Owners of model railways need a slow, quiet point motor that moves the blades of a turnout as a real one moves. It should take its commands from the digital (DCC) track supply without a separate decoder. It also has to switch the polarity of the turnout's frog and offer one spare changeover for signals.

Buyers fit it themselves, to the underside of a baseboard or to the side of a frame member, with 3 mm wood screws. They connect wires of up to 0.5 mm² without soldering, and set the address without opening the unit. Turnouts differ in scale, so the stroke must be adjustable on the layout. Blocked blades must do no harm. Layouts stand in spare rooms, lofts and garages, at 0 to 40 °C.

We are a maker of small electromechanical hobby goods. We assemble in house and buy from the usual trade: castings, pressings, turned and machined parts, springs, plastic and rubber mouldings, printed parts, plating, electronics and catalogue components.

| Item | Target or limit |
|---|---|
| Volume | 40,000 a year |
| Works cost | £8 at most |
| Force on blades, tie bar 12 mm above mounting face | 2 N at 3 mm throw |
| Longest throw at 2 N, same height | at least 7 mm |
| Highest tie bar reached, at reduced force | 35 mm above mounting face |
| Time for a throw, 12 V | 1.5 to 3 s |
| Supply | 7 to 23 V, DCC or DC |
| Frog and spare contacts | 5 A each |
| Depth below mounting face | 80 mm |
| Footprint under a baseboard | 45 x 65 mm |
| Mass | 80 g |
| Life | 50,000 throws |

## Design

**Force and stroke at the blades**

The blades need 2 N over 3 mm on one layout and 2 N over 7 mm on another. A solenoid is out at once, because it snaps across in far less than 1.5 s. I want a small geared motor swinging an arm, and something between arm and tie bar that absorbs the difference in stroke.

A stiff lever would pass the motor's whole stall force to the blades. A spring wire, hooked into the arm and rocking in a fulcrum, bends instead. The arm swings 10.2° either way and the hook sits 26.7 mm from the pivot, so the hook moves 2 × 26.7 × sin 10.2° = 9.5 mm.

With the fulcrum at its middle setting the wire has 25.1 mm from hook to fulcrum at full swing, and 23.3 mm from there to a tie bar 12 mm above the flange. The free end moves 4.4 mm each way. Music wire of 0.9 mm has EI = 6,630 N mm², so the end gives 23.3² × 48.4 / (3 × 6,630) = 1.3 mm per newton. On a 3 mm turnout that holds (4.4 − 1.5) / 1.3 = 2.2 N, or about 1.8 N once play is taken off.

A fixed fulcrum here would miss both force targets, so it slides: sixteen positions 1 mm apart, ten down and five up from the middle. Three clicks down gives about 2.1 N. At the last click the end moves 10.4 mm each way and gives 2.7 mm per newton. At 2 N that leaves 2 × (10.4 − 5.4) = 10 mm of throw, about 8 mm after play.

The motor's worst case, short of stuck blades, is that last click on a 3 mm turnout. The blades then see about 2.9 N, and the hook needs 2.9 × 33.3 / 15.1 = 6.4 N. At 26.7 mm that is 0.17 N m.

**Gearing and a quiet stall**

The arm runs to a hard stop at each end, so the motor stalls on every throw. I choose a 24.4 mm can with a 700 ohm winding. On a rail limited to 11.3 V it draws at most 11.3 / 700 = 16 mA and stalls at 0.38 mN m.

A worm would shorten the train. At the 3 s limit its ratio could reach 2,030 rpm × 6 × 3 / 20.4° = 1,790:1, but at 30% efficiency it would stall at 0.20 N m. That is close to 0.17, and a 7 V supply would cut it to 0.20 × 7 / 11.3 = 0.12. Spur gears at 60% do better with less ratio: three meshes of 11 to 36 teeth, one of 10 to 30 and one of 12 to a 160-tooth circle give 1,402:1. Stall torque is 0.38 mN m × 1,402 × 0.6 = 0.32 N m, or 12 N at the hook; to spare the wire, the controller caps the motor's current at 10 mA, which leaves 0.20 N m. At 2,030 rpm the arm turns 8.7° a second and crosses in 2.3 s.

The first three meshes are module 0.3. The last two would carry about 5 and 11 N at a stall without that cap, and are module 0.4. All are moulded acetal; at this volume that beats cut brass on cost, and each compound gear comes out whole with its stubs.

**Getting the drive round the motor**

Gears between motor and arm would be the short route. But the motor's pins are at the end away from its shaft. They would face the back wall, far from a board that the arm can reach, and need loose wires. So I turn the shaft to the back. Three gears step down behind an inner wall, and a long stem gear brings the drive forward under the motor and through a 6.4 mm hole in the board to the arm. The motor solders straight to the board.

The board earns its place a second time. Relays for the frog and the spare changeover would eat into the £8. Instead the arm carries two phosphor bronze wipers that run on tracks on the board's front face. They make both 5 A changeovers. The arm's leg stands 4.4 to 8 mm off centre: from a central leg, leaves of this length would swing past the board's edge.

The decoder's parts will stand on the board's rear face; neither they nor the tracks are drawn yet. Its tail leaves the case and carries a bought nine-pole spring terminal block and a slide switch for setting the address. There are no cables inside. Keys in the case stand in notches in the board's edges, so the case takes the push and pull of wiring and little of it reaches the motor's pins.

**A case that opens on the shafts**

A tub with a lid would have to find all the shaft ends blind. I split the case through the axes instead, so the gears and the arm drop into open half sockets with 0.1 mm of play. Two pegs line up the halves and four 2.2 x 16 screws close them, each 8.5 mm into the lower half.

Both halves are ABS, 1.8 mm thick at front and back and 1.6 mm at the sides. The mass limit rules out zinc: about 23 g of ABS would become 23 × 6.6 / 1.05 = 145 g. To keep cost down neither mould has side cores. Where a foot or a rail overhangs, the wall leans outward by 1°, so the mould half that forms the inside can reach down and form that face too.

The upper end of the case is a 40 x 40 mm flange with four open slots, and the lower half has two side feet. The fulcrum is an ABS moulding between rails on the front; a spring leaf clicks it into notches in the case. It has five holes, the middle one in line with the pin. PET labels sit on one side and on the terminal end.

**Putting it together**

Block, switch and motor are soldered to the board. The stem gear goes through its hole, and the two are lowered into the foot half together. The arm, with its wipers staked on, rolls into mesh, then the third, second and first gears. The motor pinion slides on last; a rib in the label half keeps it there. Teeth, sockets and tracks are greased and the case is closed. Fulcrum, wire and one washer-head screw go on from outside, so a user can change the wire without opening the case.

**Against the brief**

- 2 N at 3 mm: to be tested. Three clicks below the middle give about 2.1 N, only 5% over, on estimated play. If that falls short, a fourth gives (6.1 − 1.5) / 1.81 = 2.5 N before play, and stuck 3 mm blades would load the wire there to 1,600 MPa. The middle gives only 1.8 N, so the instructions name the third click down for a 3 mm throw.
- 7 mm at 2 N: met at the last click, about 8 mm. On a short-throw turnout that click stresses the wire to 2.9 × 33.3 / 0.0716 = 1,350 MPa, and its fatigue life is limited.
- 35 mm tie bar: met. The wire reaches at least 41 mm past the flange at any setting; at the middle setting the force there is under 1 N.
- 1.5 to 3 s: to be tested. The 2.3 s holds for a light load on the full 11.3 V, which a 12 V supply gives with 0.7 V lost on the way to the motor; a loss of 2 V would make it about 2.6 s. The lowest clicks take longer.
- Quiet running: to be tested, also as the arm meets its stops.
- 7 to 23 V: to be tested at the low end. At 7 V, before any loss in the rectifier, stall falls to 7.4 N at the hook against 6.4 N at worst, and a loss of 1 V would use up that margin. Plain silicon diodes and a follower would take about 2 V, which leaves 12 × 5 / 11.3 = 5.3 N, so the arm could stop short. The rectifier therefore has 1 A Schottky diodes, two in the path at about 0.25 V each; a low-drop limiter and the resistor that senses the motor's current take about 0.1 V each. That makes 0.7 V, for 12 × 6.3 / 11.3 = 6.7 N; it is still thin and needs a test.
- 5 A contacts: to be tested. I estimate 8 milliohm a wiper, so 5² × 0.008 = 0.2 W.
- Blocked blades: met for the motor, which would draw only 16 mA even without a cap. To be tested for the wire: with no cap, blades of 7 mm throw stuck on the far side would load it at the last click with up to (10.4 + 3.5) / 2.7 = 5.1 N. That is 5.1 × 33.3 / 0.0716 = 2,370 MPa, more than the tensile strength of music wire, about 2,200 MPa, so it would take a set. The controller therefore senses the motor's current across a 10 ohm resistor and caps it at 10 mA during a throw, and the instructions keep throws over 4 mm to the last click: 12 × 10 / 16 = 7.5 N at the hook then gives 7.5 × 15.1 / 0.0716 = 1,580 MPa, where five clicks down the wire would still see (6.7 + 3.5) / 1.95 × 28.3 / 0.0716 = 2,070 MPa, or 1,860 with 5 mm blades. Throws up to 4 mm are kept within three clicks below the middle, where stuck blades bend the wire to (5.6 + 2) / 1.68 × 26.3 / 0.0716 = 1,660 MPa; a 4 mm throw gets about 1.8 N there. Chopping at a fixed rate instead would stretch the throw to 2.3 × 16 / 10 = 3.7 s. The cap leaves less in hand over the 6.4 N, so it has to be tried in the cold. In the warm, a train better than 60% pulls harder, and music wire can take a set from about 1,700 MPa, so stuck blades have to be tried there.
- Depth: met, 68.9 mm over the terminal buttons. At the fifth click up the fulcrum's shoe stands 0.5 mm past the flange, so a bare flange mount can use only four.
- Footprint: met, 40 x 54.9 mm over feet and fulcrum.
- Mass: met, about 60 g, of which the motor is 23 g.
- Mounting with 3 mm screws: met by slots of 3.1 and 3.2 mm.
- DCC without a separate decoder, and address from outside: not shown. The switch can be reached, but the controller's firmware, on which the current cap also depends, has still to be written. Wires of 0.5 mm²: to be tested in the bought block.
- 0 to 40 °C: to be tested, mainly for grease in the cold. The output slot is open to dust.
- 50,000 throws: probably missed by the wire at the last click; the rest is to be tested. The tracks have immersion gold, which wears sooner than the wipers' hard gold, so they must get hard gold too. The wire has to run at the last click with a throw just over 4 mm, which bends it nearly as hard as a 3 mm one: 2.7 × 33.3 / 0.0716 = 1,260 MPa each way, too much by handbook fatigue figures. A lower current cap has to be worked out, so that such throws can use fewer clicks.
- Volume: suits moulds and a progressive die.
- £8: not costed; parts and assembly have to be priced before release. Moulds without side cores for the case, moulded gears, and wipers in place of relays all serve it.

There is no brake. After a throw the controller keeps 3 mA in the motor, to hold the arm on its stop against the wire. With the supply off, only friction in the train holds the blades, and that needs a test too.

design.py (build123d, millimetres) builds the pieces and their assembly, and ends with product, the parts list, where each made piece names the folder of its shop programs. Its other words: bodies: what moves as one, the first standing still; joins: how the copies of a body hold; joints: a tree, each at 0 in the pose drawn; after: joints that move first; holds_by: the pair that keeps a setting, or hand, or load; flexible: thin and springy; stops: copies that meet at the end of a range; loops: pins that close a linkage; couples: gears, screws, belts and cables; followers: pushed along until they touch; cables: drawn only; order: each copy with the way it comes from, and how far; show: about six seconds of the product at work; set: formed after fitting; comes_out: pulls right out; along: threaded on before the wire is fixed; bends: pressed aside as the other moves; limbs: a latch, tab or flap that bends as part of its piece; yearly: how many are made in a year; spec: the ratings, loads, sizes and flows of such a product; turn: leaves its place by turning; drives: what moves each axis; tools: tool points with their payload. Part 1 of 2:

FILE: design.py
"""Slow-action turnout motor with a built-in decoder, lying on its side feet.

The front, with the throw wire, looks to +x, the terminals to -y and the mounting flange to +y.
A can motor swings an arm through five gear meshes; the arm's pin rocks a spring wire in a sliding fulcrum.
"""

import math
from functools import cache

from build123d import *


# Case. Heights count from the seam, to either side.
CASE_DEPTH = 40
CASE_HEIGHT = 54.5
CASE_WIDTH = 28.5
WING_SPAN = 40
FRONT = CASE_DEPTH / 2
SIDE = CASE_WIDTH / 2
SEAM = WING_SPAN / 2  # above the floor
DRAFT = 1
CORNER_R = 2
EDGE_R = 1.5
BLEND_R = 0.5  # at the roots of wings and feet, and on the corners of slots and rails
WALL = 1.8
SIDE_WALL = 1.6
FLANGE = 2
CORE_DRAFT = 0.6
INSIDE_R = 0.8
ROOM = SIDE - SIDE_WALL

WING_ROOT = 2.5  # thickness at the seam, before draft
WING_R = 2
WING_SLOT_X = 13.8
WING_SLOT_W = 3.1
WING_SLOT_DEPTH = 4.2

SKIRT_ROOT = 2.5
SKIRT_START = 2.6
FOOT_END = 20.3
FOOT_REACH = 25.2
FOOT_T = 1.6
FOOT_R = 1.2
FOOT_SLOT_W = 3.2
FOOT_SLOT_X = 22.7
FOOT_SLOT_Y = 11.6

RAIL_START = 28.4
RAIL_OUTER = 11.55
RAIL_GROOVE = 10
RAIL_LIP = 8.6
RAIL_BED = FRONT + 0.05  # the wall between the rails stands a little proud
RAIL_UNDER = 22
RAIL_FACE = 23.15

SLOT_LENGTH = 14.5
SLOT_START = 13.95
SLOT_END = 19.75

SCREW_X = 15.8
SCREW_LOW = 3.9
SCREW_HIGH = 49.7
SCREW_X_INSET = -13.2  # clears the stem wheel
SCREWS = [(SCREW_X, SCREW_LOW), (SCREW_X_INSET, SCREW_LOW), (SCREW_X, SCREW_HIGH), (-SCREW_X, SCREW_HIGH)]
WELL_D = 4.8
WELL_FLOOR = 7.5
WELL_WALL = 0.95
WELL_BASE = 6
BOSS_R = 2.2
SCREW_D, SCREW_L, SCREW_HEAD_D, SCREW_HEAD_H, SCREW_POINT = 2.2, 16, 4.2, 1.8, 1.8
SCREW_PILOT, SCREW_CLEAR = 1.8, 2.55  # at the seam
CORNER_HOLES = [(17.85, 1.75), (-17.7, 52.1), (17.7, 52.1), (13.9, 52.1)]  # they core out the corners
PEGS = CORNER_HOLES[:2]  # two of them take the pegs that locate the halves
PEG_D, PEG_H, PEG_PLAY, PEG_DRAFT = 1.45, 3.5, 0.05, 2  # they enter before any bearing does, and seat snugly to keep the half sockets in line
CORED_DEPTH = 11
RECESS_W, RECESS_DEPTH = 2.2, 1.2
LEAD_IN = 0.3
SOCKET_FLARE = 35  # from the seam

LABEL_T = 0.15
LABEL_R = 1
SIDE_LABEL = (-9.7, 9.7, 6, 48.5)
TERMINAL_LABEL = (-16.8, 2, -11.3, 11.3)

# Gear train; all its axes lie in the seam, along x
PRESSURE_ANGLE = 20
MODULE, PINION_TEETH, WHEEL_TEETH, SHIFT = 0.3, 11, 36, 0.4  # the first three meshes
SLOW_MODULE = 0.4  # the last two, which would carry 5 and 11 N at a stall without the current cap
THIRD_TEETH, STEM_WHEEL_TEETH, THIRD_SHIFT = 10, 30, 0.4
STEM_TEETH, SECTOR_TEETH, SECTOR_SHIFT = 12, 160, 0.35
SECTOR_CUT = 11  # teeth that the arm carries
BACKLASH = 0.15  # in modules, taken off the stronger gear of each mesh
PINION_DEPTHS, WHEEL_DEPTHS = (0.9, 1.35), (1.1, 1.25)  # addendum and dedendum in modules; long wheel teeth stay in contact through the sockets' play
ROOT_ROUND = 0.22  # in modules
CENTRES = MODULE * (PINION_TEETH + WHEEL_TEETH) / 2
STEM_Y = 10
THIRD_Y = STEM_Y + SLOW_MODULE * (THIRD_TEETH + STEM_WHEEL_TEETH) / 2
GEAR_Y = [THIRD_Y + k * CENTRES for k in (2, 1, 0)]
MOTOR_Y = THIRD_Y + 3 * CENTRES
PIVOT_Y = STEM_Y + SLOW_MODULE * (STEM_TEETH + SECTOR_TEETH) / 2
STAGE = WHEEL_TEETH / PINION_TEETH
STEM_STAGE = STEM_WHEEL_TEETH / THIRD_TEETH
LAST_STAGE = SECTOR_TEETH / STEM_TEETH
WHEEL_W = 1.5
WHEEL_STEP = 2
WHEEL_X = [-11.5 - k * WHEEL_STEP for k in range(4)]  # rear faces of the four wheels
PINION_L = 2
AXLE_D = 2.4
STUB_D, STUB_L = 1.6, 1.3
STEM_WEB, STEM_ACROSS = 1.2, 4
STEM_RIBS_X = -6
STEM_PINION_X, STEM_PINION_L = 14.2, 3.1
RUN_PLAY = 0.2
SOCKET_PLAY = 0.1  # on the diameters of the stubs and of the motor's bosses
END_PLAY = 0.15  # at either end
STEM_PLAY = 0.25  # at the front end of the long stem

# Walls and ribs inside the case
BACK_PAD = -17.8
FRONT_PAD = 17.7
PAD_W = 3.6
SOCKET_END = FRONT - 0.9
INNER_WALL = (-9.7, -8.4)
INNER_WALL_START = 14
PIVOT_WALL = (12.55, 14.1)
PIVOT_WALL_START = 41.6
FRONT_GUIDE_Y = (20, 22.2)  # the arm's plate runs between two guides, which take its twist and the push of a screwdriver on the pin
REAR_GUIDE_X, REAR_GUIDE_Y = (13, 14.5), (15, 21)
PINION_STOP = -13.75  # a rib of the label half keeps the motor's pinion on its shaft
RIB_T = 1.2
CRADLE_X = (-3, 5.5)
CRADLE_TOP, CRADLE_L = 7, 23
GROOVE_Y, GROOVE_L, GROOVE_H = 29.5, 5, 1.4
KEY_W = 1.8  # a key across either groove stands in a notch of the board, and takes the push and pull of wiring
BOARD_PLAY = 0.1  # on either face of the board and either flank of a key
EDGE_PLAY = 0.2  # at the edges of the board
CRADLE_PLAY = 0.5  # on the can's diameter: the motor hangs between its boss and the board, so its pins carry no load

# Motor: a 310 can, ordered with a fine winding, board pins and a flat on its shaft
MOTOR_D, MOTOR_L, MOTOR_EDGE_R = 24.4, 18.3, 0.9
MOTOR_CAP_D, MOTOR_CAP = 23.4, 2.5
MOTOR_BOSS_D, MOTOR_BOSS_H = 6, 1.4
MOTOR_TAIL_D, MOTOR_TAIL_H = 4, 3.6
MOTOR_SEAT_D, MOTOR_SEAT_H = 6, 0.6  # the rear bearing's shoulder stands on bare laminate, and keeps the can off the copper
MOTOR_SHAFT_D, MOTOR_SHAFT_L = 1.5, 4.4
MOTOR_FLAT, MOTOR_FLAT_L = 0.5, 2.9  # from the axis, and from the shaft's end
MOTOR_PIN_R = 8
MOTOR_PINION_L, MOTOR_PINION_CAP, MOTOR_PINION_GRIP = 3.5, 0.8, 0.02

# Swing arm, about its pivot; its Z is the product's x
POSE = -2.7  # from the centred position
SWING = 10.2  # to either stop
ARM_BACK, ARM_FRONT = 14.7, 17.5
HUB_R, COLLAR_D, PIVOT_D = 2.2, 3.6, 2.4
LEG = (4.4, 8)
SECTOR_TOP, SECTOR_HALF, SECTOR_RIM = 23, (LEG[1], 6.5), 30.5  # the plate that carries pin and teeth
PIN_TOP = 25.85
PIN_NEAR, PIN_FAR = 25.3, 30.2  # from the pivot
PIN_R = 0.7
PIN_PILOT, HOOK_HOLE, PIN_WALL = 1.3, 1, 0.9
HOOK_R = PIN_NEAR + PIN_WALL + HOOK_HOLE / 2
PIN_SCREW_R = PIN_FAR - PIN_WALL - PIN_PILOT / 2
NOTCH_W, NOTCH_DEPTH = 2.6, 2
PIN_SCREW_D, PIN_SCREW_L = 1.6, 5
WASHER_D, WASHER_T, PIN_HEAD_D, PIN_HEAD_H = 5.3, 0.35, 2.9, 0.65

# Wipers: two leaves, each bridging two rows of tracks with two short fingers on either; the current stays out of the spring and its studs
WIPER_T = 0.25
WIPER_R = (13, 19.2)  # from the pivot
ROW_PITCH = 2.8
FINGER_PITCH, FINGER_W, FINGER_L, FINGER_SLOT_R = 1.2, 0.8, 3.8, 0.15
FINGERS = [(row * ROW_PITCH + way * FINGER_PITCH) / 2 for row in (-1, 1) for way in (-1, 1)]
WIPER_ROOT_W, WIPER_ROOT_L = 5.2, 3.4
WIPER_FLAT, WIPER_TIP = 2.1, 0.8
WIPER_BEND_R, WIPER_ANGLE = 0.6, 16
WIPER_FREE = 6.5  # bent so much further than it sits: 0.4 N on each of four fingers once the play of arm and board is taken up
STUD_D, STUD_HOLE, STUD_HEAD_D, STUD_HEAD_H = 1.4, 1.5, 2.1, 0.4
STUD_X = sum(LEG) / 2

# Throw wire and fulcrum
WIRE_D, WIRE_L, WIRE_BEND_R = 0.9, 82, 1.6  # music wire
WIRE_HOOK = 4.5
BASEBOARD = 12  # from the flange to the turnout's tie bar
HOOK_LIFT = 12  # the wire tilts so far in its hole to be hooked in
WIRE_X = PIN_TOP - WIRE_D / 2  # the screw's washer keeps the hook in its hole, free to turn
BAR_Y, BAR_T, BAR_R = 43, 2, 0.4
BAR_L, BAR_W = 27.4, 6.3
BAR_X = RAIL_FACE + RUN_PLAY + BAR_W / 2
HOLE_PITCH, HOLE_RISE = 4.1, 1.4
HOLE_MOUTH = 1.5
HOLE_WAIST, WAIST_DEPTH = 1, 0.2
HOLE_FLARE = 2.1  # of the middle hole, on the flange's side
FAN_WAIST, FAN_REACH, FAN_AIM = 0.15, 0.75, 13  # a side hole fans out away from the pin: so much for each pitch from the middle, and at this angle
MARK_DEPTH = 0.1
MARKS = [(26, 10.8, 2.6), (23.2, 5.5, 2.2)]  # pairs of ejector marks: x, distance from the middle, diameter
SHOE = (20.4, RAIL_UNDER)
SHOE_L, SHOE_T = 5, 1.2  # below the bar; between the lips it is thinner
SHOE_TOP = BAR_T + 5  # it runs on past the bar, so that a push off the middle doesn't cock it
SHOE_EDGE = RAIL_GROOVE - RUN_PLAY / 2
LEAF_ROOT, LEAF_TIP, LEAF_SLIT, LEAF_T = -7, 4, 1, 1.3  # past the bar a slit frees a leaf, which holds the shoe against the lips
LEAF_BACK = SHOE[1] - LEAF_T
TOOTH_Z, TOOTH_L, TOOTH_LAND = 5.5, 2, 0.2  # the leaf's tooth clicks into notches in the bed
CLICK_PITCH, CLICK_DEPTH = 1, 0.25
LEAF_GRIP = 0.25  # the leaf is bent back by so much in a notch; 4 N slide the fulcrum to the next one
FULCRUM_DOWN, FULCRUM_UP = 10, 5  # to its first and last click
FULCRUM_OUT = CASE_HEIGHT - BAR_Y + SHOE_L  # until it leaves the rails

# Board; its X is the product's z from the seam, and its parts face the back
BOARD_T = 1.6
BOARD_X = 12.3  # its front face
BOARD_BACK = BOARD_X - BOARD_T
BOARD_HALF, BOARD_START, BOARD_END = 12.4, 2.1, 45
NECK_HALF = 11
TAIL = (-17.8, 13.55, -14.2, -0.9)
BOARD_R = 0.5
STEM_HOLE = 6.4
MOTOR_HOLE = MOTOR_TAIL_D + SOCKET_PLAY
LEAD_D, LEAD_HOLE, LEAD_OUT = 0.7, 1, 1.9
SOLDER_D, SOLDER_TIP_D, SOLDER_H = 1.9, 0.8, 1.6
MOTOR_X = BOARD_BACK - MOTOR_SEAT_H - MOTOR_L  # its front face

# Spring terminal block, 2.54 pitch; heights count from the board
POLES, POLE_PITCH = 9, 2.54
POLE_X = [-0.85 + (k - (POLES - 1) / 2) * POLE_PITCH for k in range(POLES)]
PIN_ROWS = (-9.7, -9.7 + 2 * POLE_PITCH)
BLOCK_FACE, BLOCK_STEP, BLOCK_BACK = -14.2, -6.8, -0.7
BLOCK_H = (11, 12, 12.7)  # at the face, before the step and behind it
BLOCK_LEDGE, BLOCK_RELIEF, BLOCK_SEAM = 5.6, 0.2, 0.1
END_PLATE_T, END_PLATE_RIM, END_PLATE_POCKET = 3.1, 0.8, 2
END_PLATE_BOSSES, END_PLATE_BOSS_D = [(-11.8, 3), (-4, 10.6), (-2.6, 5.6)], 3
ENTRY_H, ENTRY_W, ENTRY_L = 7.5, 2.15, 2.6
BUTTON_FOOT, BUTTON_H, BUTTON_W, BUTTON_RIM = 9.7, 4.1, 1.9, 0.45
BUTTON_FACE, BUTTON_END, BUTTON_HEEL = BLOCK_FACE - 0.2, -7.6, 1
BUS_H, BUS_T, BUS_W = 5.9, 0.5, 1.4

# Slide switch, with staggered pins
SWITCH_X, SWITCH_Y = -14.9, sum(PIN_ROWS) / 2
SWITCH_L, SWITCH_W, SWITCH_H, SWITCH_R = 8, 4.2, 3.5, 0.5
SWITCH_STAGGER = 1.6
LEVER_W, LEVER_H, LEVER_SUNK, SWITCH_TRAVEL = 1.5, 1.5, 1, 2
SWITCH_PINS = [(SWITCH_X - SWITCH_STAGGER, PIN_ROWS[0]), (SWITCH_X + SWITCH_STAGGER, SWITCH_Y), (SWITCH_X - SWITCH_STAGGER, PIN_ROWS[1])]
TERMINAL_PINS = [(x, y) for x in POLE_X for y in PIN_ROWS]
MOTOR_PINS = [(-MOTOR_PIN_R, MOTOR_Y), (MOTOR_PIN_R, MOTOR_Y)]

UP = (Align.CENTER, Align.CENTER, Align.MIN)
DOWN = (Align.CENTER, Align.CENTER, Align.MAX)


def sin(angle):
    return math.sin(math.radians(angle))


def cos(angle):
    return math.cos(math.radians(angle))


def tan(angle):
    return math.tan(math.radians(angle))


def polar(radius, angle):
    return radius * cos(angle), radius * sin(angle)


def area(x0, x1, y0, y1, radius=0, mode=Mode.ADD):
    """A rectangle between its edges, in the open sketch."""
    with Locations(((x0 + x1) / 2, (y0 + y1) / 2)):
        if radius:
            RectangleRounded(abs(x1 - x0), abs(y1 - y0), radius, mode=mode)
        else:
            Rectangle(abs(x1 - x0), abs(y1 - y0), mode=mode)


def outline(points, mode=Mode.ADD):
    """A polygon through its corners, in the open sketch."""
    turn = sum(a[0] * b[1] - a[1] * b[0] for a, b in zip(points, [*points[1:], points[0]]))
    Polygon(*(points if turn > 0 else points[::-1]), align=None, mode=mode)


def rod(diameter, z0, z1, mode=Mode.ADD):
    """A cylinder along Z between two heights, in the open part."""
    with Locations((0, 0, (z0 + z1) / 2)):
        Cylinder(diameter / 2, abs(z1 - z0), mode=mode)


def cored_hole(diameter, depth):
    """A hole that narrows away from the seam, in the open part."""
    Cone(diameter / 2, diameter / 2 - depth * tan(CORE_DRAFT), depth, align=UP, mode=Mode.SUBTRACT)


def drafted(x0, x1, y0, y1, height, draft=DRAFT):
    """A block that stands on the seam and narrows away from it."""
    with BuildPart() as block:
        with BuildSketch():
            area(x0, x1, y0, y1)
        extrude(amount=height, taper=draft)
    return block.part


def funnel(x0, x1, y0, y1):
    """The lead-in round a gap that opens on the seam."""
    return drafted(x0 - LEAD_IN, x1 + LEAD_IN, y0 - LEAD_IN, y1 + LEAD_IN, LEAD_IN, 45)


def along_case(points, y0, y1):
    """A section (x, height) run along the case from y0 to y1, its ends drafted like the walls."""
    with BuildPart() as run:
        with BuildSketch(Plane.XZ):
            outline(points)
        extrude(amount=-CASE_HEIGHT - 1)
        add(drafted(-CASE_DEPTH, CASE_DEPTH, y0, y1, SEAM + 1), mode=Mode.INTERSECT)
    return run.part


# ---------------------------------------------------------------- case


def vee(depth):
    """The section of the fulcrum's tooth and of its notches: flanks at 45 degrees, from a land on the origin toward +X."""
    return [(0, -TOOTH_LAND / 2), (depth, -TOOTH_LAND / 2 - depth), (depth, TOOTH_LAND / 2 + depth), (0, TOOTH_LAND / 2)]


def rail():
    """The bed between the rails leans outward, so that the groove leaves the mould toward the seam."""
    inside = FRONT - WALL / 2
    section = [(inside, 0), (RAIL_BED, 0), (RAIL_BED + RAIL_GROOVE * tan(DRAFT), RAIL_GROOVE), (RAIL_UNDER, RAIL_GROOVE), (RAIL_UNDER, RAIL_LIP),
               (RAIL_FACE, RAIL_LIP), (RAIL_FACE, RAIL_OUTER), (inside, RAIL_OUTER)]
    with BuildPart() as angle:
        add(along_case(section, RAIL_START, CASE_HEIGHT))
        face = angle.faces().sort_by(Axis.X)[-1]
        fillet([face.edges().sort_by(Axis.Z)[-1], face.edges().sort_by(Axis.Y)[0]], BLEND_R)
    return angle.part


@cache
def shell_skin():
    """The outside that both halves share, standing on the seam: body, wing and rail."""
    with BuildPart() as skin:
        with BuildSketch() as plan:
            area(-FRONT, FRONT, 0, CASE_HEIGHT)
            fillet(plan.vertices().group_by(Axis.Y)[0], CORNER_R)
        extrude(amount=SIDE, taper=DRAFT)
        fillet(skin.edges().group_by(Axis.Z)[-1].sort_by(Axis.Y)[:-1], EDGE_R)
        add(drafted(-FRONT, FRONT, CASE_HEIGHT - WING_ROOT, CASE_HEIGHT, SEAM))
        with BuildSketch(Plane.XZ.offset(-CASE_HEIGHT)):
            with Locations((-WING_SLOT_X, SEAM), (WING_SLOT_X, SEAM)):
                SlotOverall(2 * WING_SLOT_DEPTH, WING_SLOT_W, rotation=90)
        extrude(amount=WING_ROOT, mode=Mode.SUBTRACT)
        fillet(skin.edges().group_by(Axis.Z)[-1].filter_by(Axis.Y).sort_by(Axis.X)[1:-1], BLEND_R)
        root = CASE_HEIGHT - WING_ROOT + SIDE * tan(DRAFT)
        with BuildSketch(Plane.YZ) as blend:
            outline([(root - 2 * BLEND_R, SIDE), (root, SIDE), (root + 2 * BLEND_R * tan(DRAFT), SIDE + 2 * BLEND_R), (root + 1, SIDE - 1)])
            fillet(blend.vertices().sort_by_distance((root, SIDE, 0))[0], BLEND_R)
        extrude(amount=FRONT - EDGE_R - BLEND_R, both=True)
        add(rail())
        # Notches for the fulcrum's tooth, leaning with the bed
        with BuildSketch() as notches:
            with Locations(*[(RAIL_BED - CLICK_DEPTH, BAR_Y + TOOTH_Z + k * CLICK_PITCH) for k in range(-FULCRUM_DOWN, FULCRUM_UP + 1)]):
                outline(vee(CLICK_DEPTH + TOOTH_LAND / 2))
        extrude(notches.sketch, amount=LEAF_TIP + LEAF_SLIT / 2, dir=(tan(DRAFT), 0, 1), mode=Mode.SUBTRACT)
    return skin.part


def board_seat():
    """Two ribs on the side wall make a groove for the board's edge, and a key lies across it"""
    back, front = BOARD_BACK - BOARD_PLAY, BOARD_X + BOARD_PLAY
    with BuildPart() as seat:
        with BuildSketch(Plane.XY.offset(ROOM - GROOVE_H)):
            area(back - RIB_T, front + RIB_T, GROOVE_Y - GROOVE_L / 2, GROOVE_Y + GROOVE_L / 2)
            area(back, front, GROOVE_Y - GROOVE_L, GROOVE_Y + GROOVE_L, mode=Mode.SUBTRACT)
            area(back, front, GROOVE_Y - KEY_W / 2, GROOVE_Y + KEY_W / 2)
        extrude(amount=GROOVE_H)
        chamfer(seat.edges().group_by(Axis.Z)[0].filter_by_position(Axis.X, back - BOARD_PLAY, front + BOARD_PLAY), LEAD_IN)
    return seat.part


@cache
def shell_room():
    """The hollow that both halves share, with its walls, ribs, sockets and slots"""
    x_in, y_in, within = FRONT - WALL, CASE_HEIGHT - FLANGE, 3
    with BuildPart() as hollow:
        add(drafted(-x_in, x_in, WALL, y_in, ROOM, CORE_DRAFT))
        fillet(hollow.edges() - hollow.edges().group_by(Axis.Z)[0], INSIDE_R)
    with BuildPart() as room:
        with BuildSketch():
            area(-FRONT, FRONT, 0, CASE_HEIGHT)
            area(*INNER_WALL, INNER_WALL_START, CASE_HEIGHT, mode=Mode.SUBTRACT)
            area(*PIVOT_WALL, PIVOT_WALL_START, CASE_HEIGHT, mode=Mode.SUBTRACT)
            # Screw bosses run into the nearest walls.
            area(SCREW_X - BOSS_R, FRONT + within, -within, SCREW_LOW + BOSS_R, BOSS_R, Mode.SUBTRACT)
            area(SCREW_X_INSET - BOSS_R, SCREW_X_INSET + BOSS_R, -within, SCREW_LOW + BOSS_R, BOSS_R - 0.2, Mode.SUBTRACT)
            area(PIVOT_WALL[0], FRONT, SCREW_HIGH - BOSS_R, CASE_HEIGHT, mode=Mode.SUBTRACT)
            area(-FRONT - within, BOSS_R - SCREW_X, SCREW_HIGH - BOSS_R, CASE_HEIGHT + within, BOSS_R, Mode.SUBTRACT)
            # Pads deepen the sockets in the outer walls.
            for y in (*GEAR_Y, STEM_Y):
                area(-FRONT, BACK_PAD, y - PAD_W / 2, y + PAD_W / 2, mode=Mode.SUBTRACT)
            area(FRONT_PAD, FRONT, STEM_Y - PAD_W / 2, STEM_Y + PAD_W / 2, mode=Mode.SUBTRACT)
            area(FRONT_PAD, FRONT, PIVOT_WALL_START, CASE_HEIGHT, mode=Mode.SUBTRACT)
            # Guides for the arm
            area(FRONT_PAD, FRONT, *FRONT_GUIDE_Y, mode=Mode.SUBTRACT)
            area(*REAR_GUIDE_X, *REAR_GUIDE_Y, mode=Mode.SUBTRACT)
        extrude(amount=SIDE, taper=CORE_DRAFT)
        add(hollow.part, mode=Mode.INTERSECT)
        # Motor cradles
        for x in CRADLE_X:
            with BuildSketch(Plane.XY.offset(CRADLE_TOP)):
                area(x - RIB_T / 2, x + RIB_T / 2, MOTOR_Y - CRADLE_L / 2, MOTOR_Y + CRADLE_L / 2)
            extrude(amount=ROOM - CRADLE_TOP, taper=-CORE_DRAFT, mode=Mode.SUBTRACT)
        with BuildSketch(Plane.YZ.offset(MOTOR_X)):
            with Locations((MOTOR_Y, 0)):
                Circle((MOTOR_D + CRADLE_PLAY) / 2)
        extrude(amount=MOTOR_L)
        add(board_seat(), mode=Mode.SUBTRACT)
        # Half sockets, flared at the seam
        sockets = [(y, STUB_D, -SOCKET_END, INNER_WALL[1] + 1) for y in GEAR_Y]
        sockets += [(STEM_Y, STUB_D, -SOCKET_END, SOCKET_END), (PIVOT_Y, PIVOT_D, BOARD_X, SOCKET_END), (MOTOR_Y, MOTOR_BOSS_D, INNER_WALL[0] - 1, INNER_WALL[1] + 1)]
        for y, diameter, x0, x1 in sockets:
            radius = (diameter + SOCKET_PLAY) / 2
            mouth = radius + LEAD_IN
            with BuildSketch(Plane.YZ.offset(x0)):
                with Locations((y, 0)):
                    Circle(radius)
                    outline([(-mouth, 0), (mouth, 0), (0, mouth * tan(SOCKET_FLARE))])
            extrude(amount=x1 - x0)
        # Slots for the board's neck and the output pin
        lean = NECK_HALF * tan(CORE_DRAFT) + BOARD_PLAY
        add(drafted(BOARD_BACK - lean, BOARD_X + lean, -1, WALL + 1, NECK_HALF + EDGE_PLAY, CORE_DRAFT))
        add(drafted(x_in - 1, FRONT + 1, SLOT_START, SLOT_END, SLOT_LENGTH / 2, CORE_DRAFT))
        # Lead-ins for the gears, the motor with the board, the board's neck, and the arm at its pivot and between its guides
        add(funnel(BACK_PAD, INNER_WALL[0], STEM_Y - PAD_W / 2, MOTOR_Y + MOTOR_BOSS_D))
        add(funnel(INNER_WALL[1], PIVOT_WALL[0], REAR_GUIDE_Y[1] + 1, y_in - INSIDE_R - LEAD_IN))
        add(funnel(BOARD_BACK - lean, BOARD_X + lean, -1, WALL + 1))
        add(funnel(PIVOT_WALL[1], FRONT_PAD, PIVOT_WALL_START, SCREW_HIGH - BOSS_R))
        add(funnel(REAR_GUIDE_X[1], FRONT_PAD, STEM_Y - PAD_W / 2, FRONT_GUIDE_Y[1]))
    return room.part


@cache
def label_skin():
    with BuildPart() as skin:
        add(shell_skin())
        tips = skin.edges().group_by(Axis.Z)[-1].sort_by(Axis.X)
        fillet([tips[0], tips[-1]], WING_R)
        with Locations(*[(x, y, WELL_FLOOR) for x, y in SCREWS]):
            Cone(WELL_D / 2 - (SIDE - WELL_FLOOR) * tan(DRAFT), WELL_D / 2 + BLEND_R * tan(DRAFT), SIDE + BLEND_R - WELL_FLOOR, align=UP, mode=Mode.SUBTRACT)
    return skin.part


def make_label_half():
    """Stands on the seam, with wells for the four screws and two locating pegs."""
    housing = WELL_D / 2 + WELL_WALL
    with BuildPart() as stop:
        with BuildSketch():
            area(-FRONT, PINION_STOP, MOTOR_Y - RIB_T / 2, MOTOR_Y + RIB_T / 2)
        extrude(amount=SIDE, taper=-CORE_DRAFT)
        chamfer(stop.edges().group_by(Axis.Z)[0].sort_by(Axis.X)[-1], LEAD_IN)
    with BuildPart() as room:
        add(shell_room())
        add(stop.part, mode=Mode.SUBTRACT)
        with Locations(*[(x, y, WELL_BASE) for x, y in SCREWS]):
            Cone(housing - (SIDE - WELL_BASE) * tan(CORE_DRAFT), housing, SIDE - WELL_BASE, align=UP, mode=Mode.SUBTRACT)
    with BuildPart() as half:
        add(label_skin())
        add(room.part, mode=Mode.SUBTRACT)
        with Locations(*SCREWS):
            cored_hole(SCREW_CLEAR, WELL_FLOOR)
        with Locations(*CORNER_HOLES[len(PEGS):]):
            cored_hole(PEG_D + PEG_PLAY, WELL_BASE)
        with Locations(*PEGS):
            Cone(PEG_D / 2 - PEG_H * tan(PEG_DRAFT), PEG_D / 2, PEG_H, align=DOWN)
        chamfer(half.edges().group_by(Axis.Z)[0], LEAD_IN)
    return half.part


@cache
def foot_skin():
    """The foot half's outside, standing on the seam with its feet in the air."""
    sole = SEAM - FOOT_T
    with BuildPart() as foot:
        # Over the foot the wall leans outward, so that the foot needs no side core.
        inside = FRONT - WALL / 2
        section = [(inside, 0), (FRONT, 0), (FRONT + sole * tan(DRAFT), sole), (FOOT_REACH, sole), (FOOT_REACH, SEAM), (inside, SEAM)]
        add(along_case(section, SKIRT_START, FOOT_END))
        fillet(foot.faces().sort_by(Axis.X)[-1].edges().sort_by(SortBy.LENGTH)[:2], FOOT_R)
        fillet(foot.edges().filter_by(Axis.Y).sort_by_distance((FRONT, FOOT_SLOT_Y, sole))[0], BLEND_R)
        with BuildSketch(Plane.XY.offset(sole)):
            with Locations((FOOT_REACH, FOOT_SLOT_Y)):
                SlotCenterToCenter(2 * (FOOT_REACH - FOOT_SLOT_X), FOOT_SLOT_W)
        extrude(amount=FOOT_T, mode=Mode.SUBTRACT)
        fillet(foot.edges().filter_by(Axis.Z).sort_by_distance((FOOT_REACH, FOOT_SLOT_Y, sole))[:2], BLEND_R)
        add(drafted(FRONT - SKIRT_ROOT, FRONT, SKIRT_START, CASE_HEIGHT, SEAM))
        mirror(about=Plane.YZ)
    with BuildPart() as skin:
        add(shell_skin())
        add(foot.part)
    return skin.part


def make_foot_half():
    """Hangs below the seam and takes the four screws."""
    with BuildPart() as half:
        add(foot_skin())
        add(shell_room(), mode=Mode.SUBTRACT)
        with Locations(*SCREWS):
            cored_hole(SCREW_PILOT, CORED_DEPTH)
            Cone(SCREW_PILOT / 2 + LEAD_IN, 0, SCREW_PILOT / 2 + LEAD_IN, align=UP, mode=Mode.SUBTRACT)
        with Locations(*CORNER_HOLES):
            cored_hole(PEG_D + PEG_PLAY, CORED_DEPTH)
        with Locations(*PEGS):
            Cone(PEG_D / 2 + LEAD_IN, 0, PEG_D / 2 + LEAD_IN, align=UP, mode=Mode.SUBTRACT)
        mirror(about=Plane.XY, mode=Mode.REPLACE)
    return half.part


def cross_recess(top, across, depth):
    """A cross recess sunk into a screw's head, in the open part."""
    for plane in (Plane.XZ, Plane.YZ):
        with BuildSketch(plane) as wing:
            outline([(-across / 2, top), (-across / 6, top - depth), (across / 6, top - depth), (across / 2, top)])
        extrude(wing.sketch, amount=across / 9, both=True, mode=Mode.SUBTRACT)


def make_case_screw():
    """Pan-head tapping screw with a cross recess."""
    with BuildPart() as screw:
        rod(SCREW_HEAD_D, 0, SCREW_HEAD_H)
        fillet(screw.edges().sort_by(Axis.Z)[-1], SCREW_HEAD_H / 2)
        rod(SCREW_D, SCREW_POINT - SCREW_L, 0)
        with Locations((0, 0, -SCREW_L)):
            Cone(SCREW_D / 10, SCREW_D / 2, SCREW_POINT, align=UP)
        cross_recess(SCREW_HEAD_H, RECESS_W, RECESS_DEPTH)
    return screw.part


def label(x0, x1, y0, y1):
    """Self-adhesive film, without its print."""
    with BuildPart() as film:
        with BuildSketch():
            RectangleRounded(x1 - x0, y1 - y0, LABEL_R)
        extrude(amount=LABEL_T)
    return film.part


def make_side_label():
    return label(*SIDE_LABEL)


def make_terminal_label():
    return label(*TERMINAL_LABEL)


# ---------------------------------------------------------------- gears; their Z is the product's x


def teeth(module, count, shift, backlash=0, cut=None):
    """Involute teeth with one on -Y. With cut: only so many, as a slice from the centre."""
    pitch = module * count / 2
    addendum, dedendum = PINION_DEPTHS if shift > 0 else WHEEL_DEPTHS
    base, root, tip = pitch * cos(PRESSURE_ANGLE), pitch + module * (shift - dedendum), pitch + module * (shift + addendum)
    thick = module * (math.pi / 2 + 2 * shift * tan(PRESSURE_ANGLE) - backlash)

    def involute(radius):
        angle = math.acos(min(base / radius, 1))
        return math.tan(angle) - angle

    def half(radius):
        return math.degrees(thick / 2 / pitch + involute(pitch) - involute(radius))

    foot = root + ROOT_ROUND * module
    start, step, number = max(base, foot), 360 / count, cut or count
    flank = [start, start + 0.45 * (tip - start), tip]
    middles = [-90 + (k - number // 2) * step for k in range(number)]
    with BuildSketch() as face:
        with BuildLine():
            for middle in middles:
                for way in (-1, 1):
                    ThreePointArc(*[polar(r, middle + way * half(r)) for r in flank])
                    if foot < start:
                        Line(*[polar(r, middle + way * half(r)) for r in (foot, start)])
                Line(polar(tip, middle - half(tip)), polar(tip, middle + half(tip)))
                if not cut or middle < middles[-1]:
                    ThreePointArc(polar(foot, middle + half(foot)), polar(root, middle + step / 2), polar(foot, middle + step - half(foot)))
            if cut:
                Polyline(polar(foot, middles[-1] + half(foot)), (0, 0), polar(foot, middles[0] - half(foot)))
        make_face()
    return face.sketch


@cache
def pinion_teeth():
    return teeth(MODULE, PINION_TEETH, SHIFT, BACKLASH)


@cache
def wheel_teeth():
    return teeth(MODULE, WHEEL_TEETH, -SHIFT)


def compound_gear(level, pinion):
    """Wheel, pinion and axle in one moulding; each of the three stands a step further back."""
    back, front, wheel = BACK_PAD + END_PLAY, INNER_WALL[0] - END_PLAY, WHEEL_X[level]
    with BuildPart() as gear:
        rod(STUB_D, back - STUB_L, front + STUB_L)
        chamfer(gear.edges().filter_by(GeomType.CIRCLE), LEAD_IN)
        rod(AXLE_D, back, front)
        with BuildSketch(Plane.XY.offset(wheel)):
            add(wheel_teeth())
        extrude(amount=WHEEL_W)
        with BuildSketch(Plane.XY.offset(wheel - PINION_L)):
            add(pinion)
        extrude(amount=PINION_L)
    return gear.part


def make_first_gear():
    return compound_gear(0, pinion_teeth())


def make_second_gear():
    return compound_gear(1, pinion_teeth())


def make_third_gear():
    return compound_gear(2, teeth(SLOW_MODULE, THIRD_TEETH, THIRD_SHIFT, BACKLASH))


def make_stem_gear():
    """Carries the drive from the back of the case, under the motor and through the board, to the sector."""
    back, front = BACK_PAD + END_PLAY, FRONT_PAD - STEM_PLAY
    with BuildPart() as stem:
        rod(STUB_D, back - STUB_L, front + STUB_L)
        chamfer(stem.edges().filter_by(GeomType.CIRCLE), LEAD_IN)
        rod(AXLE_D, back, front)
        with BuildSketch(Plane.XY.offset(WHEEL_X[3])):
            add(teeth(SLOW_MODULE, STEM_WHEEL_TEETH, -THIRD_SHIFT))
        extrude(amount=WHEEL_W)
        with BuildSketch(Plane.XY.offset(STEM_RIBS_X)):
            Rectangle(STEM_ACROSS, STEM_WEB)
            Rectangle(STEM_WEB, STEM_ACROSS)
        extrude(amount=STEM_PINION_X - STEM_RIBS_X)
        with BuildSketch(Plane.XY.offset(STEM_PINION_X)):
            add(teeth(SLOW_MODULE, STEM_TEETH, SECTOR_SHIFT))
        extrude(amount=STEM_PINION_L)
    return stem.part


def make_motor_pinion():
    """Its closed end lies on z = 0 and stops on the end of the shaft. The flat in its bore drives it; the light grip only centres it."""
    bore = MOTOR_SHAFT_D - MOTOR_PINION_GRIP
    with BuildPart() as pinion:
        with BuildSketch():
            add(pinion_teeth())
        extrude(amount=MOTOR_PINION_L)
        with BuildSketch(Plane.XY.offset(MOTOR_PINION_CAP)):
            Circle(bore / 2)
            area(MOTOR_FLAT, bore, -bore, bore, mode=Mode.SUBTRACT)
        extrude(amount=MOTOR_PINION_L, mode=Mode.SUBTRACT)
        chamfer(pinion.faces().sort_by(Axis.Z)[-1].inner_wires()[0].edges(), LEAD_IN / 2)
    return pinion.part


def make_motor_can():
    """Its front face lies on z = 0 and its shaft points to -z."""
    with BuildPart() as motor:
        rod(MOTOR_D, 0, MOTOR_L - MOTOR_CAP)
        fillet(motor.edges().sort_by(Axis.Z)[0], MOTOR_EDGE_R)
        rod(MOTOR_CAP_D, MOTOR_L - MOTOR_CAP, MOTOR_L)
        rod(MOTOR_BOSS_D, -MOTOR_BOSS_H, 0)
        rod(MOTOR_SEAT_D, MOTOR_L, MOTOR_L + MOTOR_SEAT_H)
        rod(MOTOR_TAIL_D, MOTOR_L, MOTOR_L + MOTOR_TAIL_H)
        chamfer(motor.edges().sort_by(Axis.Z)[-1], LEAD_IN)
        with Locations((-MOTOR_PIN_R, 0), (MOTOR_PIN_R, 0)):
            rod(LEAD_D, MOTOR_L, MOTOR_L + MOTOR_SEAT_H + BOARD_T + LEAD_OUT)
        rod(MOTOR_SHAFT_D + 0.04, -MOTOR_BOSS_H, MOTOR_L, Mode.SUBTRACT)
    return motor.part


def make_motor_shaft():
    with BuildPart() as shaft:
        rod(MOTOR_SHAFT_D, -MOTOR_SHAFT_L, MOTOR_L - 0.1)
        chamfer(shaft.edges().sort_by(Axis.Z)[0], LEAD_IN / 2)
        with BuildSketch(Plane.XY.offset(-MOTOR_SHAFT_L)):
            area(MOTOR_FLAT, MOTOR_SHAFT_D, -MOTOR_SHAFT_D, MOTOR_SHAFT_D)
        extrude(amount=MOTOR_FLAT_L, mode=Mode.SUBTRACT)
    return shaft.part


# ---------------------------------------------------------------- arm, wipers, wire and fulcrum

STUDS = [(STUD_X, -r + way * ROW_PITCH / 2) for r in WIPER_R for way in (-1, 1)]


def output_pin():
    """At full swing a flank lies flat on the end of the slot, and the roof runs along the slot's edge."""

    def flank(radius):
        return (SLOT_LENGTH / 2 - radius * sin(SWING)) / cos(SWING)

    shoulder = PIN_NEAR + flank(PIN_NEAR) * tan(SWING)
    with BuildPart() as pin:
        with BuildSketch(Plane.XY.offset(ARM_FRONT)):
            outline([(0, -PIN_NEAR), (-flank(shoulder), -shoulder), (-flank(PIN_FAR), -PIN_FAR), (flank(PIN_FAR), -PIN_FAR), (flank(shoulder), -shoulder)])
        extrude(amount=PIN_TOP - ARM_FRONT, taper=CORE_DRAFT)
        fillet(pin.edges().sort_by(SortBy.LENGTH)[-5:].sort_by(Axis.Y)[:4], PIN_R)
    return pin.part


def swing_arm(staked):
    """The arm hangs from its pivot toward -Y, cranked round the motor's rear bearing."""
    crank = HUB_R * math.sqrt(2)
    with BuildPart() as arm:
        rod(PIVOT_D, PIVOT_WALL[1] + END_PLAY - STUB_L, FRONT_PAD - END_PLAY + STUB_L)
        chamfer(arm.edges().filter_by(GeomType.CIRCLE), LEAD_IN)
        rod(COLLAR_D, PIVOT_WALL[1] + END_PLAY, FRONT_PAD - END_PLAY)
        with BuildSketch(Plane.XY.offset(ARM_BACK)):
            add(teeth(SLOW_MODULE, SECTOR_TEETH, -SECTOR_SHIFT, BACKLASH, SECTOR_CUT))
            area(-LEG[1], LEG[1], -SECTOR_TOP, 1, mode=Mode.SUBTRACT)
            outline([(-SECTOR_HALF[0], -SECTOR_TOP), (-SECTOR_HALF[1], -SECTOR_RIM), (SECTOR_HALF[1], -SECTOR_RIM), (SECTOR_HALF[0], -SECTOR_TOP)])
            Circle(HUB_R)
            outline([polar(HUB_R, 45), (LEG[1], crank - LEG[1]), (LEG[1], -SECTOR_TOP), (LEG[0], -SECTOR_TOP), (LEG[0], -crank - LEG[0]), polar(HUB_R, 225)])
        extrude(amount=ARM_FRONT - ARM_BACK)
        # Output pin, with a hole for the screw and a notch and hole for the wire's hook
        add(output_pin())
        mouth = HOOK_HOLE / 2 + LEAD_IN / 2
        with BuildSketch(Plane.XY.offset(PIN_TOP)):
            area(-NOTCH_W / 2, NOTCH_W / 2, -HOOK_R - mouth - END_PLAY / 3, -SECTOR_TOP)
        extrude(amount=-NOTCH_DEPTH, mode=Mode.SUBTRACT)
        with Locations((0, -HOOK_R)):
            rod(HOOK_HOLE, WIRE_X - WIRE_HOOK, PIN_TOP, Mode.SUBTRACT)
        with Locations((0, -HOOK_R, PIN_TOP - NOTCH_DEPTH)):
            Cone(0, mouth, mouth / tan(30), align=DOWN, mode=Mode.SUBTRACT)
        with Locations((0, -PIN_SCREW_R)):
            rod(PIN_PILOT, ARM_BACK, PIN_TOP, Mode.SUBTRACT)
        # Studs for the wipers: moulded straight, then heat-staked to heads of the same volume
        under = ARM_BACK - WIPER_T
        with Locations(*STUDS):
            if staked:
                rod(STUD_D, under, ARM_BACK)
                rod(STUD_HEAD_D, under - STUD_HEAD_H, under)
            else:
                rod(STUD_D, under - STUD_HEAD_H * (STUD_HEAD_D / STUD_D) ** 2, ARM_BACK)
    return arm.part


def make_swing_arm():
    return swing_arm(staked=True)


# The leaf's straight run is as long as it takes for the crowns of its fingers to lie on the board.
WIPER_RISE = ARM_BACK - BOARD_X
WIPER_RUN = (WIPER_RISE - WIPER_T - (2 * WIPER_BEND_R + WIPER_T) * (1 - cos(WIPER_ANGLE))) / sin(WIPER_ANGLE)
WIPER_REACH = WIPER_FLAT + (2 * WIPER_BEND_R + WIPER_T) * sin(WIPER_ANGLE) + WIPER_RUN * cos(WIPER_ANGLE)
WIPER_W = FINGERS[-1] - FINGERS[0] + FINGER_W
FINGER_SLOTS = [(a + FINGER_W / 2, b - FINGER_W / 2) for a, b in zip(FINGERS, FINGERS[1:])]


def make_wiper():
    """Its root lies on z = 0 with the stud holes on X; the leaf runs along +Y and is slit into four fingers at its end."""
    radius = WIPER_BEND_R + WIPER_T / 2
    with BuildPart() as wiper:
        with BuildSketch(Plane.YZ):
            with BuildLine():
                root = Line((0, WIPER_T / 2), (WIPER_FLAT, WIPER_T / 2))
                knee = JernArc(root @ 1, root % 1, radius, WIPER_ANGLE)
                run = PolarLine(knee @ 1, WIPER_RUN, WIPER_ANGLE)
                crown = JernArc(run @ 1, run % 1, radius, -2 * WIPER_ANGLE)
                tip = PolarLine(crown @ 1, WIPER_TIP, -WIPER_ANGLE)
            trace(line_width=WIPER_T)
        extrude(amount=WIPER_W / 2, both=True)
        with BuildSketch():
            for x0, x1 in FINGER_SLOTS:
                area(x0, x1, (tip @ 1).X - FINGER_L * cos(WIPER_ANGLE), (tip @ 1).X + WIPER_TIP, FINGER_SLOT_R)
        extrude(amount=2 * WIPER_RISE, mode=Mode.SUBTRACT)
        with BuildSketch():
            Rectangle(WIPER_ROOT_W, WIPER_ROOT_L)
        extrude(amount=WIPER_T)
        with Locations((-ROW_PITCH / 2, 0), (ROW_PITCH / 2, 0)):
            Hole(STUD_HOLE / 2)
    return wiper.part


def make_throw_wire():
    """The hook points to -Z and the long leg to +Y; their centre lines cross at the origin."""
    with BuildPart() as wire:
        with BuildLine():
            FilletPolyline((0, 0, -WIRE_HOOK), (0, 0, 0), (0, WIRE_L, 0), radius=WIRE_BEND_R)
        with BuildSketch(Plane.XY.offset(-WIRE_HOOK)):
            Circle(WIRE_D / 2)
        sweep()
    return wire.part


def make_wire_screw():
    with BuildPart() as screw:
        rod(PIN_HEAD_D, 0, WASHER_T + PIN_HEAD_H)
        fillet(screw.edges().sort_by(Axis.Z)[-1], 0.7 * PIN_HEAD_H)
        rod(WASHER_D, 0, WASHER_T)
        rod(PIN_SCREW_D, -PIN_SCREW_L, 0)
        chamfer(screw.edges().sort_by(Axis.Z)[0], LEAD_IN)
        cross_recess(WASHER_T + PIN_HEAD_H, RECESS_W, PIN_HEAD_H)
    return screw.part


def fulcrum_hole(k):
    """The hole k pitches from the middle, in the open part. Its waist lies just under the pin's side; from there it flares so that the wire rocks freely at any setting."""
    centre = (WIRE_X + abs(k) * HOLE_RISE, k * HOLE_PITCH)
    place = Pos(*centre) * Rot(0, 0, math.copysign(90 - FAN_AIM, k))
    waist = HOLE_WAIST + abs(k) * FAN_WAIST
    with Locations(place * Pos(0, 0, WAIST_DEPTH)):
        Cone(HOLE_MOUTH / 2, waist / 2, WAIST_DEPTH, align=DOWN, mode=Mode.SUBTRACT)
        if not k:
            Cone(waist / 2, HOLE_FLARE / 2, BAR_T - WAIST_DEPTH, align=UP, mode=Mode.SUBTRACT)
            return
    with BuildSketch(place * Pos(0, 0, WAIST_DEPTH)) as narrow:
        Circle(waist / 2)
    with BuildSketch(place * Pos(abs(k) * FAN_REACH / 2, 0, BAR_T)) as wide:
        Ellipse((HOLE_MOUTH + abs(k) * FAN_REACH) / 2 + FAN_WAIST, HOLE_MOUTH / 2)
    loft([narrow.sketch, wide.sketch], mode=Mode.SUBTRACT)


def make_fulcrum():
    """The bar lies on z = 0 with its length along Y; the shoe runs along Z, with its spring leaf above the bar. X is the product's x."""
    tooth_y = LEAF_TIP - TOOTH_L / 2
    crest = RAIL_BED + tooth_y * tan(DRAFT) - CLICK_DEPTH - LEAF_GRIP
    with BuildPart() as apron:
        with BuildSketch(Plane.XY.offset(BAR_R)):
            area(SHOE[0], SHOE[0] + SHOE_T, -RAIL_LIP, RAIL_LIP)
        extrude(amount=-SHOE_L - BAR_R, taper=CORE_DRAFT)
        fillet(apron.edges().group_by(Axis.Z)[0].sort_by(Axis.X)[-1], BLEND_R)
    with BuildPart() as shoe:
        with BuildSketch(Plane.XY.offset(BAR_R)) as section:
            area(*SHOE, -SHOE_EDGE, SHOE_EDGE)
        extrude(amount=SHOE_TOP - BAR_R, taper=CORE_DRAFT)
        extrude(section.sketch, amount=-SHOE_L - BAR_R, taper=CORE_DRAFT)
        chamfer(shoe.edges().group_by(Axis.Z)[0].filter_by(Axis.X), LEAD_IN)
        with BuildSketch():
            area(SHOE[0] - 1, SHOE[1] + 1, RUN_PLAY - RAIL_LIP, RAIL_LIP - RUN_PLAY)
        extrude(amount=-SHOE_L, taper=-CORE_DRAFT, mode=Mode.SUBTRACT)
        add(apron.part)
        with BuildSketch(Plane.YZ):
            area(LEAF_ROOT, LEAF_TIP, BAR_T, BAR_T + LEAF_SLIT)
            area(LEAF_TIP, LEAF_TIP + LEAF_SLIT, BAR_T, SHOE_TOP)
        extrude(amount=SHOE[1], mode=Mode.SUBTRACT)
        with BuildSketch(Plane.YZ):
            area(LEAF_ROOT, LEAF_TIP, BAR_T, SHOE_TOP)
        extrude(amount=LEAF_BACK, mode=Mode.SUBTRACT)
        with BuildSketch(Plane.XZ.offset(-LEAF_TIP)):
            with Locations((crest, TOOTH_Z)):
                outline(vee(LEAF_BACK - crest))
        extrude(amount=TOOTH_L)
    with BuildPart() as fulcrum:
        with BuildSketch():
            with Locations((BAR_X, 0)):
                SlotOverall(BAR_L, BAR_W, rotation=90)
        extrude(amount=BAR_T)
        fillet(fulcrum.edges().group_by(Axis.Z)[0], BAR_R)
        with BuildSketch():
            area(SHOE[1] - RUN_PLAY, BAR_X, RUN_PLAY - RAIL_LIP, RAIL_LIP - RUN_PLAY)
        extrude(amount=BAR_T)
        add(shoe.part)
        for k in range(-2, 3):
            fulcrum_hole(k)
        for x, y, diameter in MARKS:
            with Locations((x, -y), (x, y)):
                rod(diameter, 0, MARK_DEPTH, Mode.SUBTRACT)
    return fulcrum.part


# ---------------------------------------------------------------- board and what stands on it


def make_decoder_board():
    with BuildPart() as board:
        with BuildSketch() as plan:
            area(*TAIL)
            area(-NECK_HALF, NECK_HALF, TAIL[3], BOARD_START)
            area(-BOARD_HALF, BOARD_HALF, BOARD_START, BOARD_END)
            fillet(plan.vertices(), BOARD_R)
            with Locations((-BOARD_HALF, GROOVE_Y), (BOARD_HALF, GROOVE_Y)):
                RectangleRounded(2 * GROOVE_H, KEY_W + 2 * BOARD_PLAY, BOARD_R, mode=Mode.SUBTRACT)
            with Locations((0, STEM_Y)):
                Circle(STEM_HOLE / 2, mode=Mode.SUBTRACT)
            with Locations((0, MOTOR_Y)):
                Circle(MOTOR_HOLE / 2, mode=Mode.SUBTRACT)
            with Locations(*TERMINAL_PINS, *SWITCH_PINS, *MOTOR_PINS):
                Circle(LEAD_HOLE / 2, mode=Mode.SUBTRACT)
        extrude(amount=BOARD_T)
    return board.part


BLOCK_SIDE = [(BLOCK_FACE, 0), (BLOCK_BACK, 0), (BLOCK_BACK, BLOCK_H[2]), (BLOCK_STEP, BLOCK_H[2]), (BLOCK_STEP, BLOCK_H[1]),
              (BLOCK_FACE + BLOCK_RELIEF, BLOCK_H[0]), (BLOCK_FACE + BLOCK_RELIEF, BLOCK_LEDGE), (BLOCK_FACE, BLOCK_LEDGE)]

# A button's heel reaches under the housing's roof and keeps it captive
BUTTON_SIDE = [(BUTTON_FACE, BUTTON_FOOT), (BUTTON_END - BUTTON_HEEL, BUTTON_FOOT), (BUTTON_END - BUTTON_HEEL, BUTTON_FOOT - BUTTON_HEEL / 2),
               (BUTTON_END + BUTTON_HEEL, BUTTON_FOOT - BUTTON_HEEL / 2), (BUTTON_END + BUTTON_HEEL, BUTTON_FOOT + BUTTON_HEEL), (BUTTON_END, BUTTON_FOOT + BUTTON_HEEL),
               (BUTTON_END, BLOCK_H[2]), (BUTTON_FACE + 1, BUTTON_FOOT + BUTTON_H), (BUTTON_FACE, BUTTON_FOOT + BUTTON_H)]


def make_terminal_housing():
    """Nine slices and an end plate, pegged together, standing on z = 0."""
    first, last = POLE_X[0] - POLE_PITCH / 2, POLE_X[-1] + POLE_PITCH / 2
    rim = END_PLATE_RIM
    with BuildPart() as housing:
        with BuildSketch(Plane.YZ.offset(first)):
            outline(BLOCK_SIDE)
        extrude(amount=last + END_PLATE_T - first)
        with BuildSketch(*[Plane.YZ.offset(x + POLE_PITCH / 2 - BLOCK_SEAM / 2) for x in POLE_X]):
            outline(BLOCK_SIDE)
            offset(amount=-BLOCK_SEAM, kind=Kind.INTERSECTION, mode=Mode.SUBTRACT)
        extrude(amount=BLOCK_SEAM, mode=Mode.SUBTRACT)
        with BuildSketch(Plane.YZ.offset(last + END_PLATE_T)):
            outline([(BLOCK_FACE + rim, rim), (BLOCK_BACK - rim, rim), (BLOCK_BACK - rim, BLOCK_H[2] - rim), (BLOCK_FACE + rim, BLOCK_H[0] - rim)])
            with Locations(*END_PLATE_BOSSES):
                Circle(END_PLATE_BOSS_D / 2, mode=Mode.SUBTRACT)
        extrude(amount=-END_PLATE_POCKET, mode=Mode.SUBTRACT)
        with BuildSketch(Plane.XZ.offset(-BLOCK_FACE)):
            with Locations(*[(x, ENTRY_H) for x in POLE_X]):
                SlotOverall(ENTRY_L, ENTRY_W, rotation=90)
        extrude(amount=BLOCK_FACE - PIN_ROWS[1] - 1, mode=Mode.SUBTRACT)
        with BuildSketch(*[Plane.YZ.offset(x) for x in POLE_X]):
            outline(BUTTON_SIDE)
        extrude(amount=BUTTON_W / 2, both=True, mode=Mode.SUBTRACT)
        with Locations(*[(x, 0) for x in POLE_X]):
            add(make_terminal_contact(), mode=Mode.SUBTRACT)
    return housing.part


@cache
def make_terminal_contact():
    with BuildPart() as contact:
        with BuildSketch(Plane.XY.offset(BUS_H)):
            area(-BUS_W / 2, BUS_W / 2, PIN_ROWS[0] - 1, PIN_ROWS[1] + 1)
        extrude(amount=BUS_T)
        with Locations(*[(0, y) for y in PIN_ROWS]):
            rod(LEAD_D, -BOARD_T - LEAD_OUT, BUS_H)
    return contact.part


def make_terminal_button():
    with BuildPart() as button:
        with BuildSketch(Plane.YZ):
            outline(BUTTON_SIDE)
        extrude(amount=BUTTON_W / 2, both=True)
        with BuildSketch(Plane.XZ.offset(-BUTTON_FACE)):
            with Locations((0, BUTTON_FOOT + BUTTON_H / 2)):
                Rectangle(BUTTON_W - BUTTON_RIM * 2, BUTTON_H - BUTTON_RIM * 2)  # takes a screwdriver's tip
        extrude(amount=-2 * BUTTON_RIM, mode=Mode.SUBTRACT)
    return button.part


def make_switch_body():
    with BuildPart() as body:
        Box(SWITCH_W, SWITCH_L, SWITCH_H, align=UP)
        fillet(body.edges().group_by(Axis.Z)[-1].filter_by(Axis.Y), SWITCH_R)
        with Locations((0, 0, SWITCH_H)):
            Box(LEVER_W + RUN_PLAY, LEVER_W + SWITCH_TRAVEL, LEVER_SUNK + END_PLAY / 3, align=DOWN, mode=Mode.SUBTRACT)
        with Locations(*[(x - SWITCH_X, y - SWITCH_Y) for x, y in SWITCH_PINS]):
            rod(LEAD_D, -BOARD_T - LEAD_OUT, 0)
    return body.part


def make_switch_lever():
    with BuildPart() as lever:
        with Locations((0, 0, SWITCH_H - LEVER_SUNK)):
            Box(LEVER_W, LEVER_W, LEVER_H + LEVER_SUNK, align=UP)
    return lever.part


def make_solder_joint():
    """The fillet of solder round a pin, hanging under z = 0."""
    with BuildPart() as joint:
        with BuildSketch(Plane.XZ):
            with BuildLine():
                Polyline((SOLDER_TIP_D / 2, -SOLDER_H), (LEAD_D / 2, -SOLDER_H), (LEAD_D / 2, 0), (SOLDER_D / 2, 0))
                RadiusArc((SOLDER_D / 2, 0), (SOLDER_TIP_D / 2, -SOLDER_H), -4 * SOLDER_H)
            make_face()
        revolve(axis=Axis.Z)
    return joint.part


# ---------------------------------------------------------------- places


def on_axis(y, angle=0, x=0):
    """On an axis in the seam, with the piece's Z along x, turned by angle."""
    return Plane((x, y, SEAM), x_dir=(0, 0, -1), z_dir=(1, 0, 0)).location * Rot(0, 0, angle)


def meshing(wheel_angle, wheel_count, pinion_count, wheel_above):
    """The angle at which a pinion's teeth stand in the gaps of the wheel that it drives."""
    wheel_off = wheel_angle + (0 if wheel_above else 180)
    return (180 if wheel_above else 0) + (180 - wheel_off * wheel_count) % 360 / pinion_count


STEM_ANGLE = meshing(POSE, SECTOR_TEETH, STEM_TEETH, True)
THIRD_ANGLE = meshing(STEM_ANGLE, STEM_WHEEL_TEETH, THIRD_TEETH, False)
SECOND_ANGLE = meshing(THIRD_ANGLE, WHEEL_TEETH, PINION_TEETH, False)
FIRST_ANGLE = meshing(SECOND_ANGLE, WHEEL_TEETH, PINION_TEETH, False)
MOTOR_ANGLE = meshing(FIRST_ANGLE, WHEEL_TEETH, PINION_TEETH, False)

HOOK = Vector(WIRE_X, PIVOT_Y - HOOK_R * cos(POSE), SEAM - HOOK_R * sin(POSE))
EYE = Vector(WIRE_X, BAR_Y + WAIST_DEPTH, SEAM)
WIRE_WAY = (EYE - HOOK).normalized()
TIE_BAR = EYE + WIRE_WAY * (CASE_HEIGHT + BASEBOARD - EYE.Y)
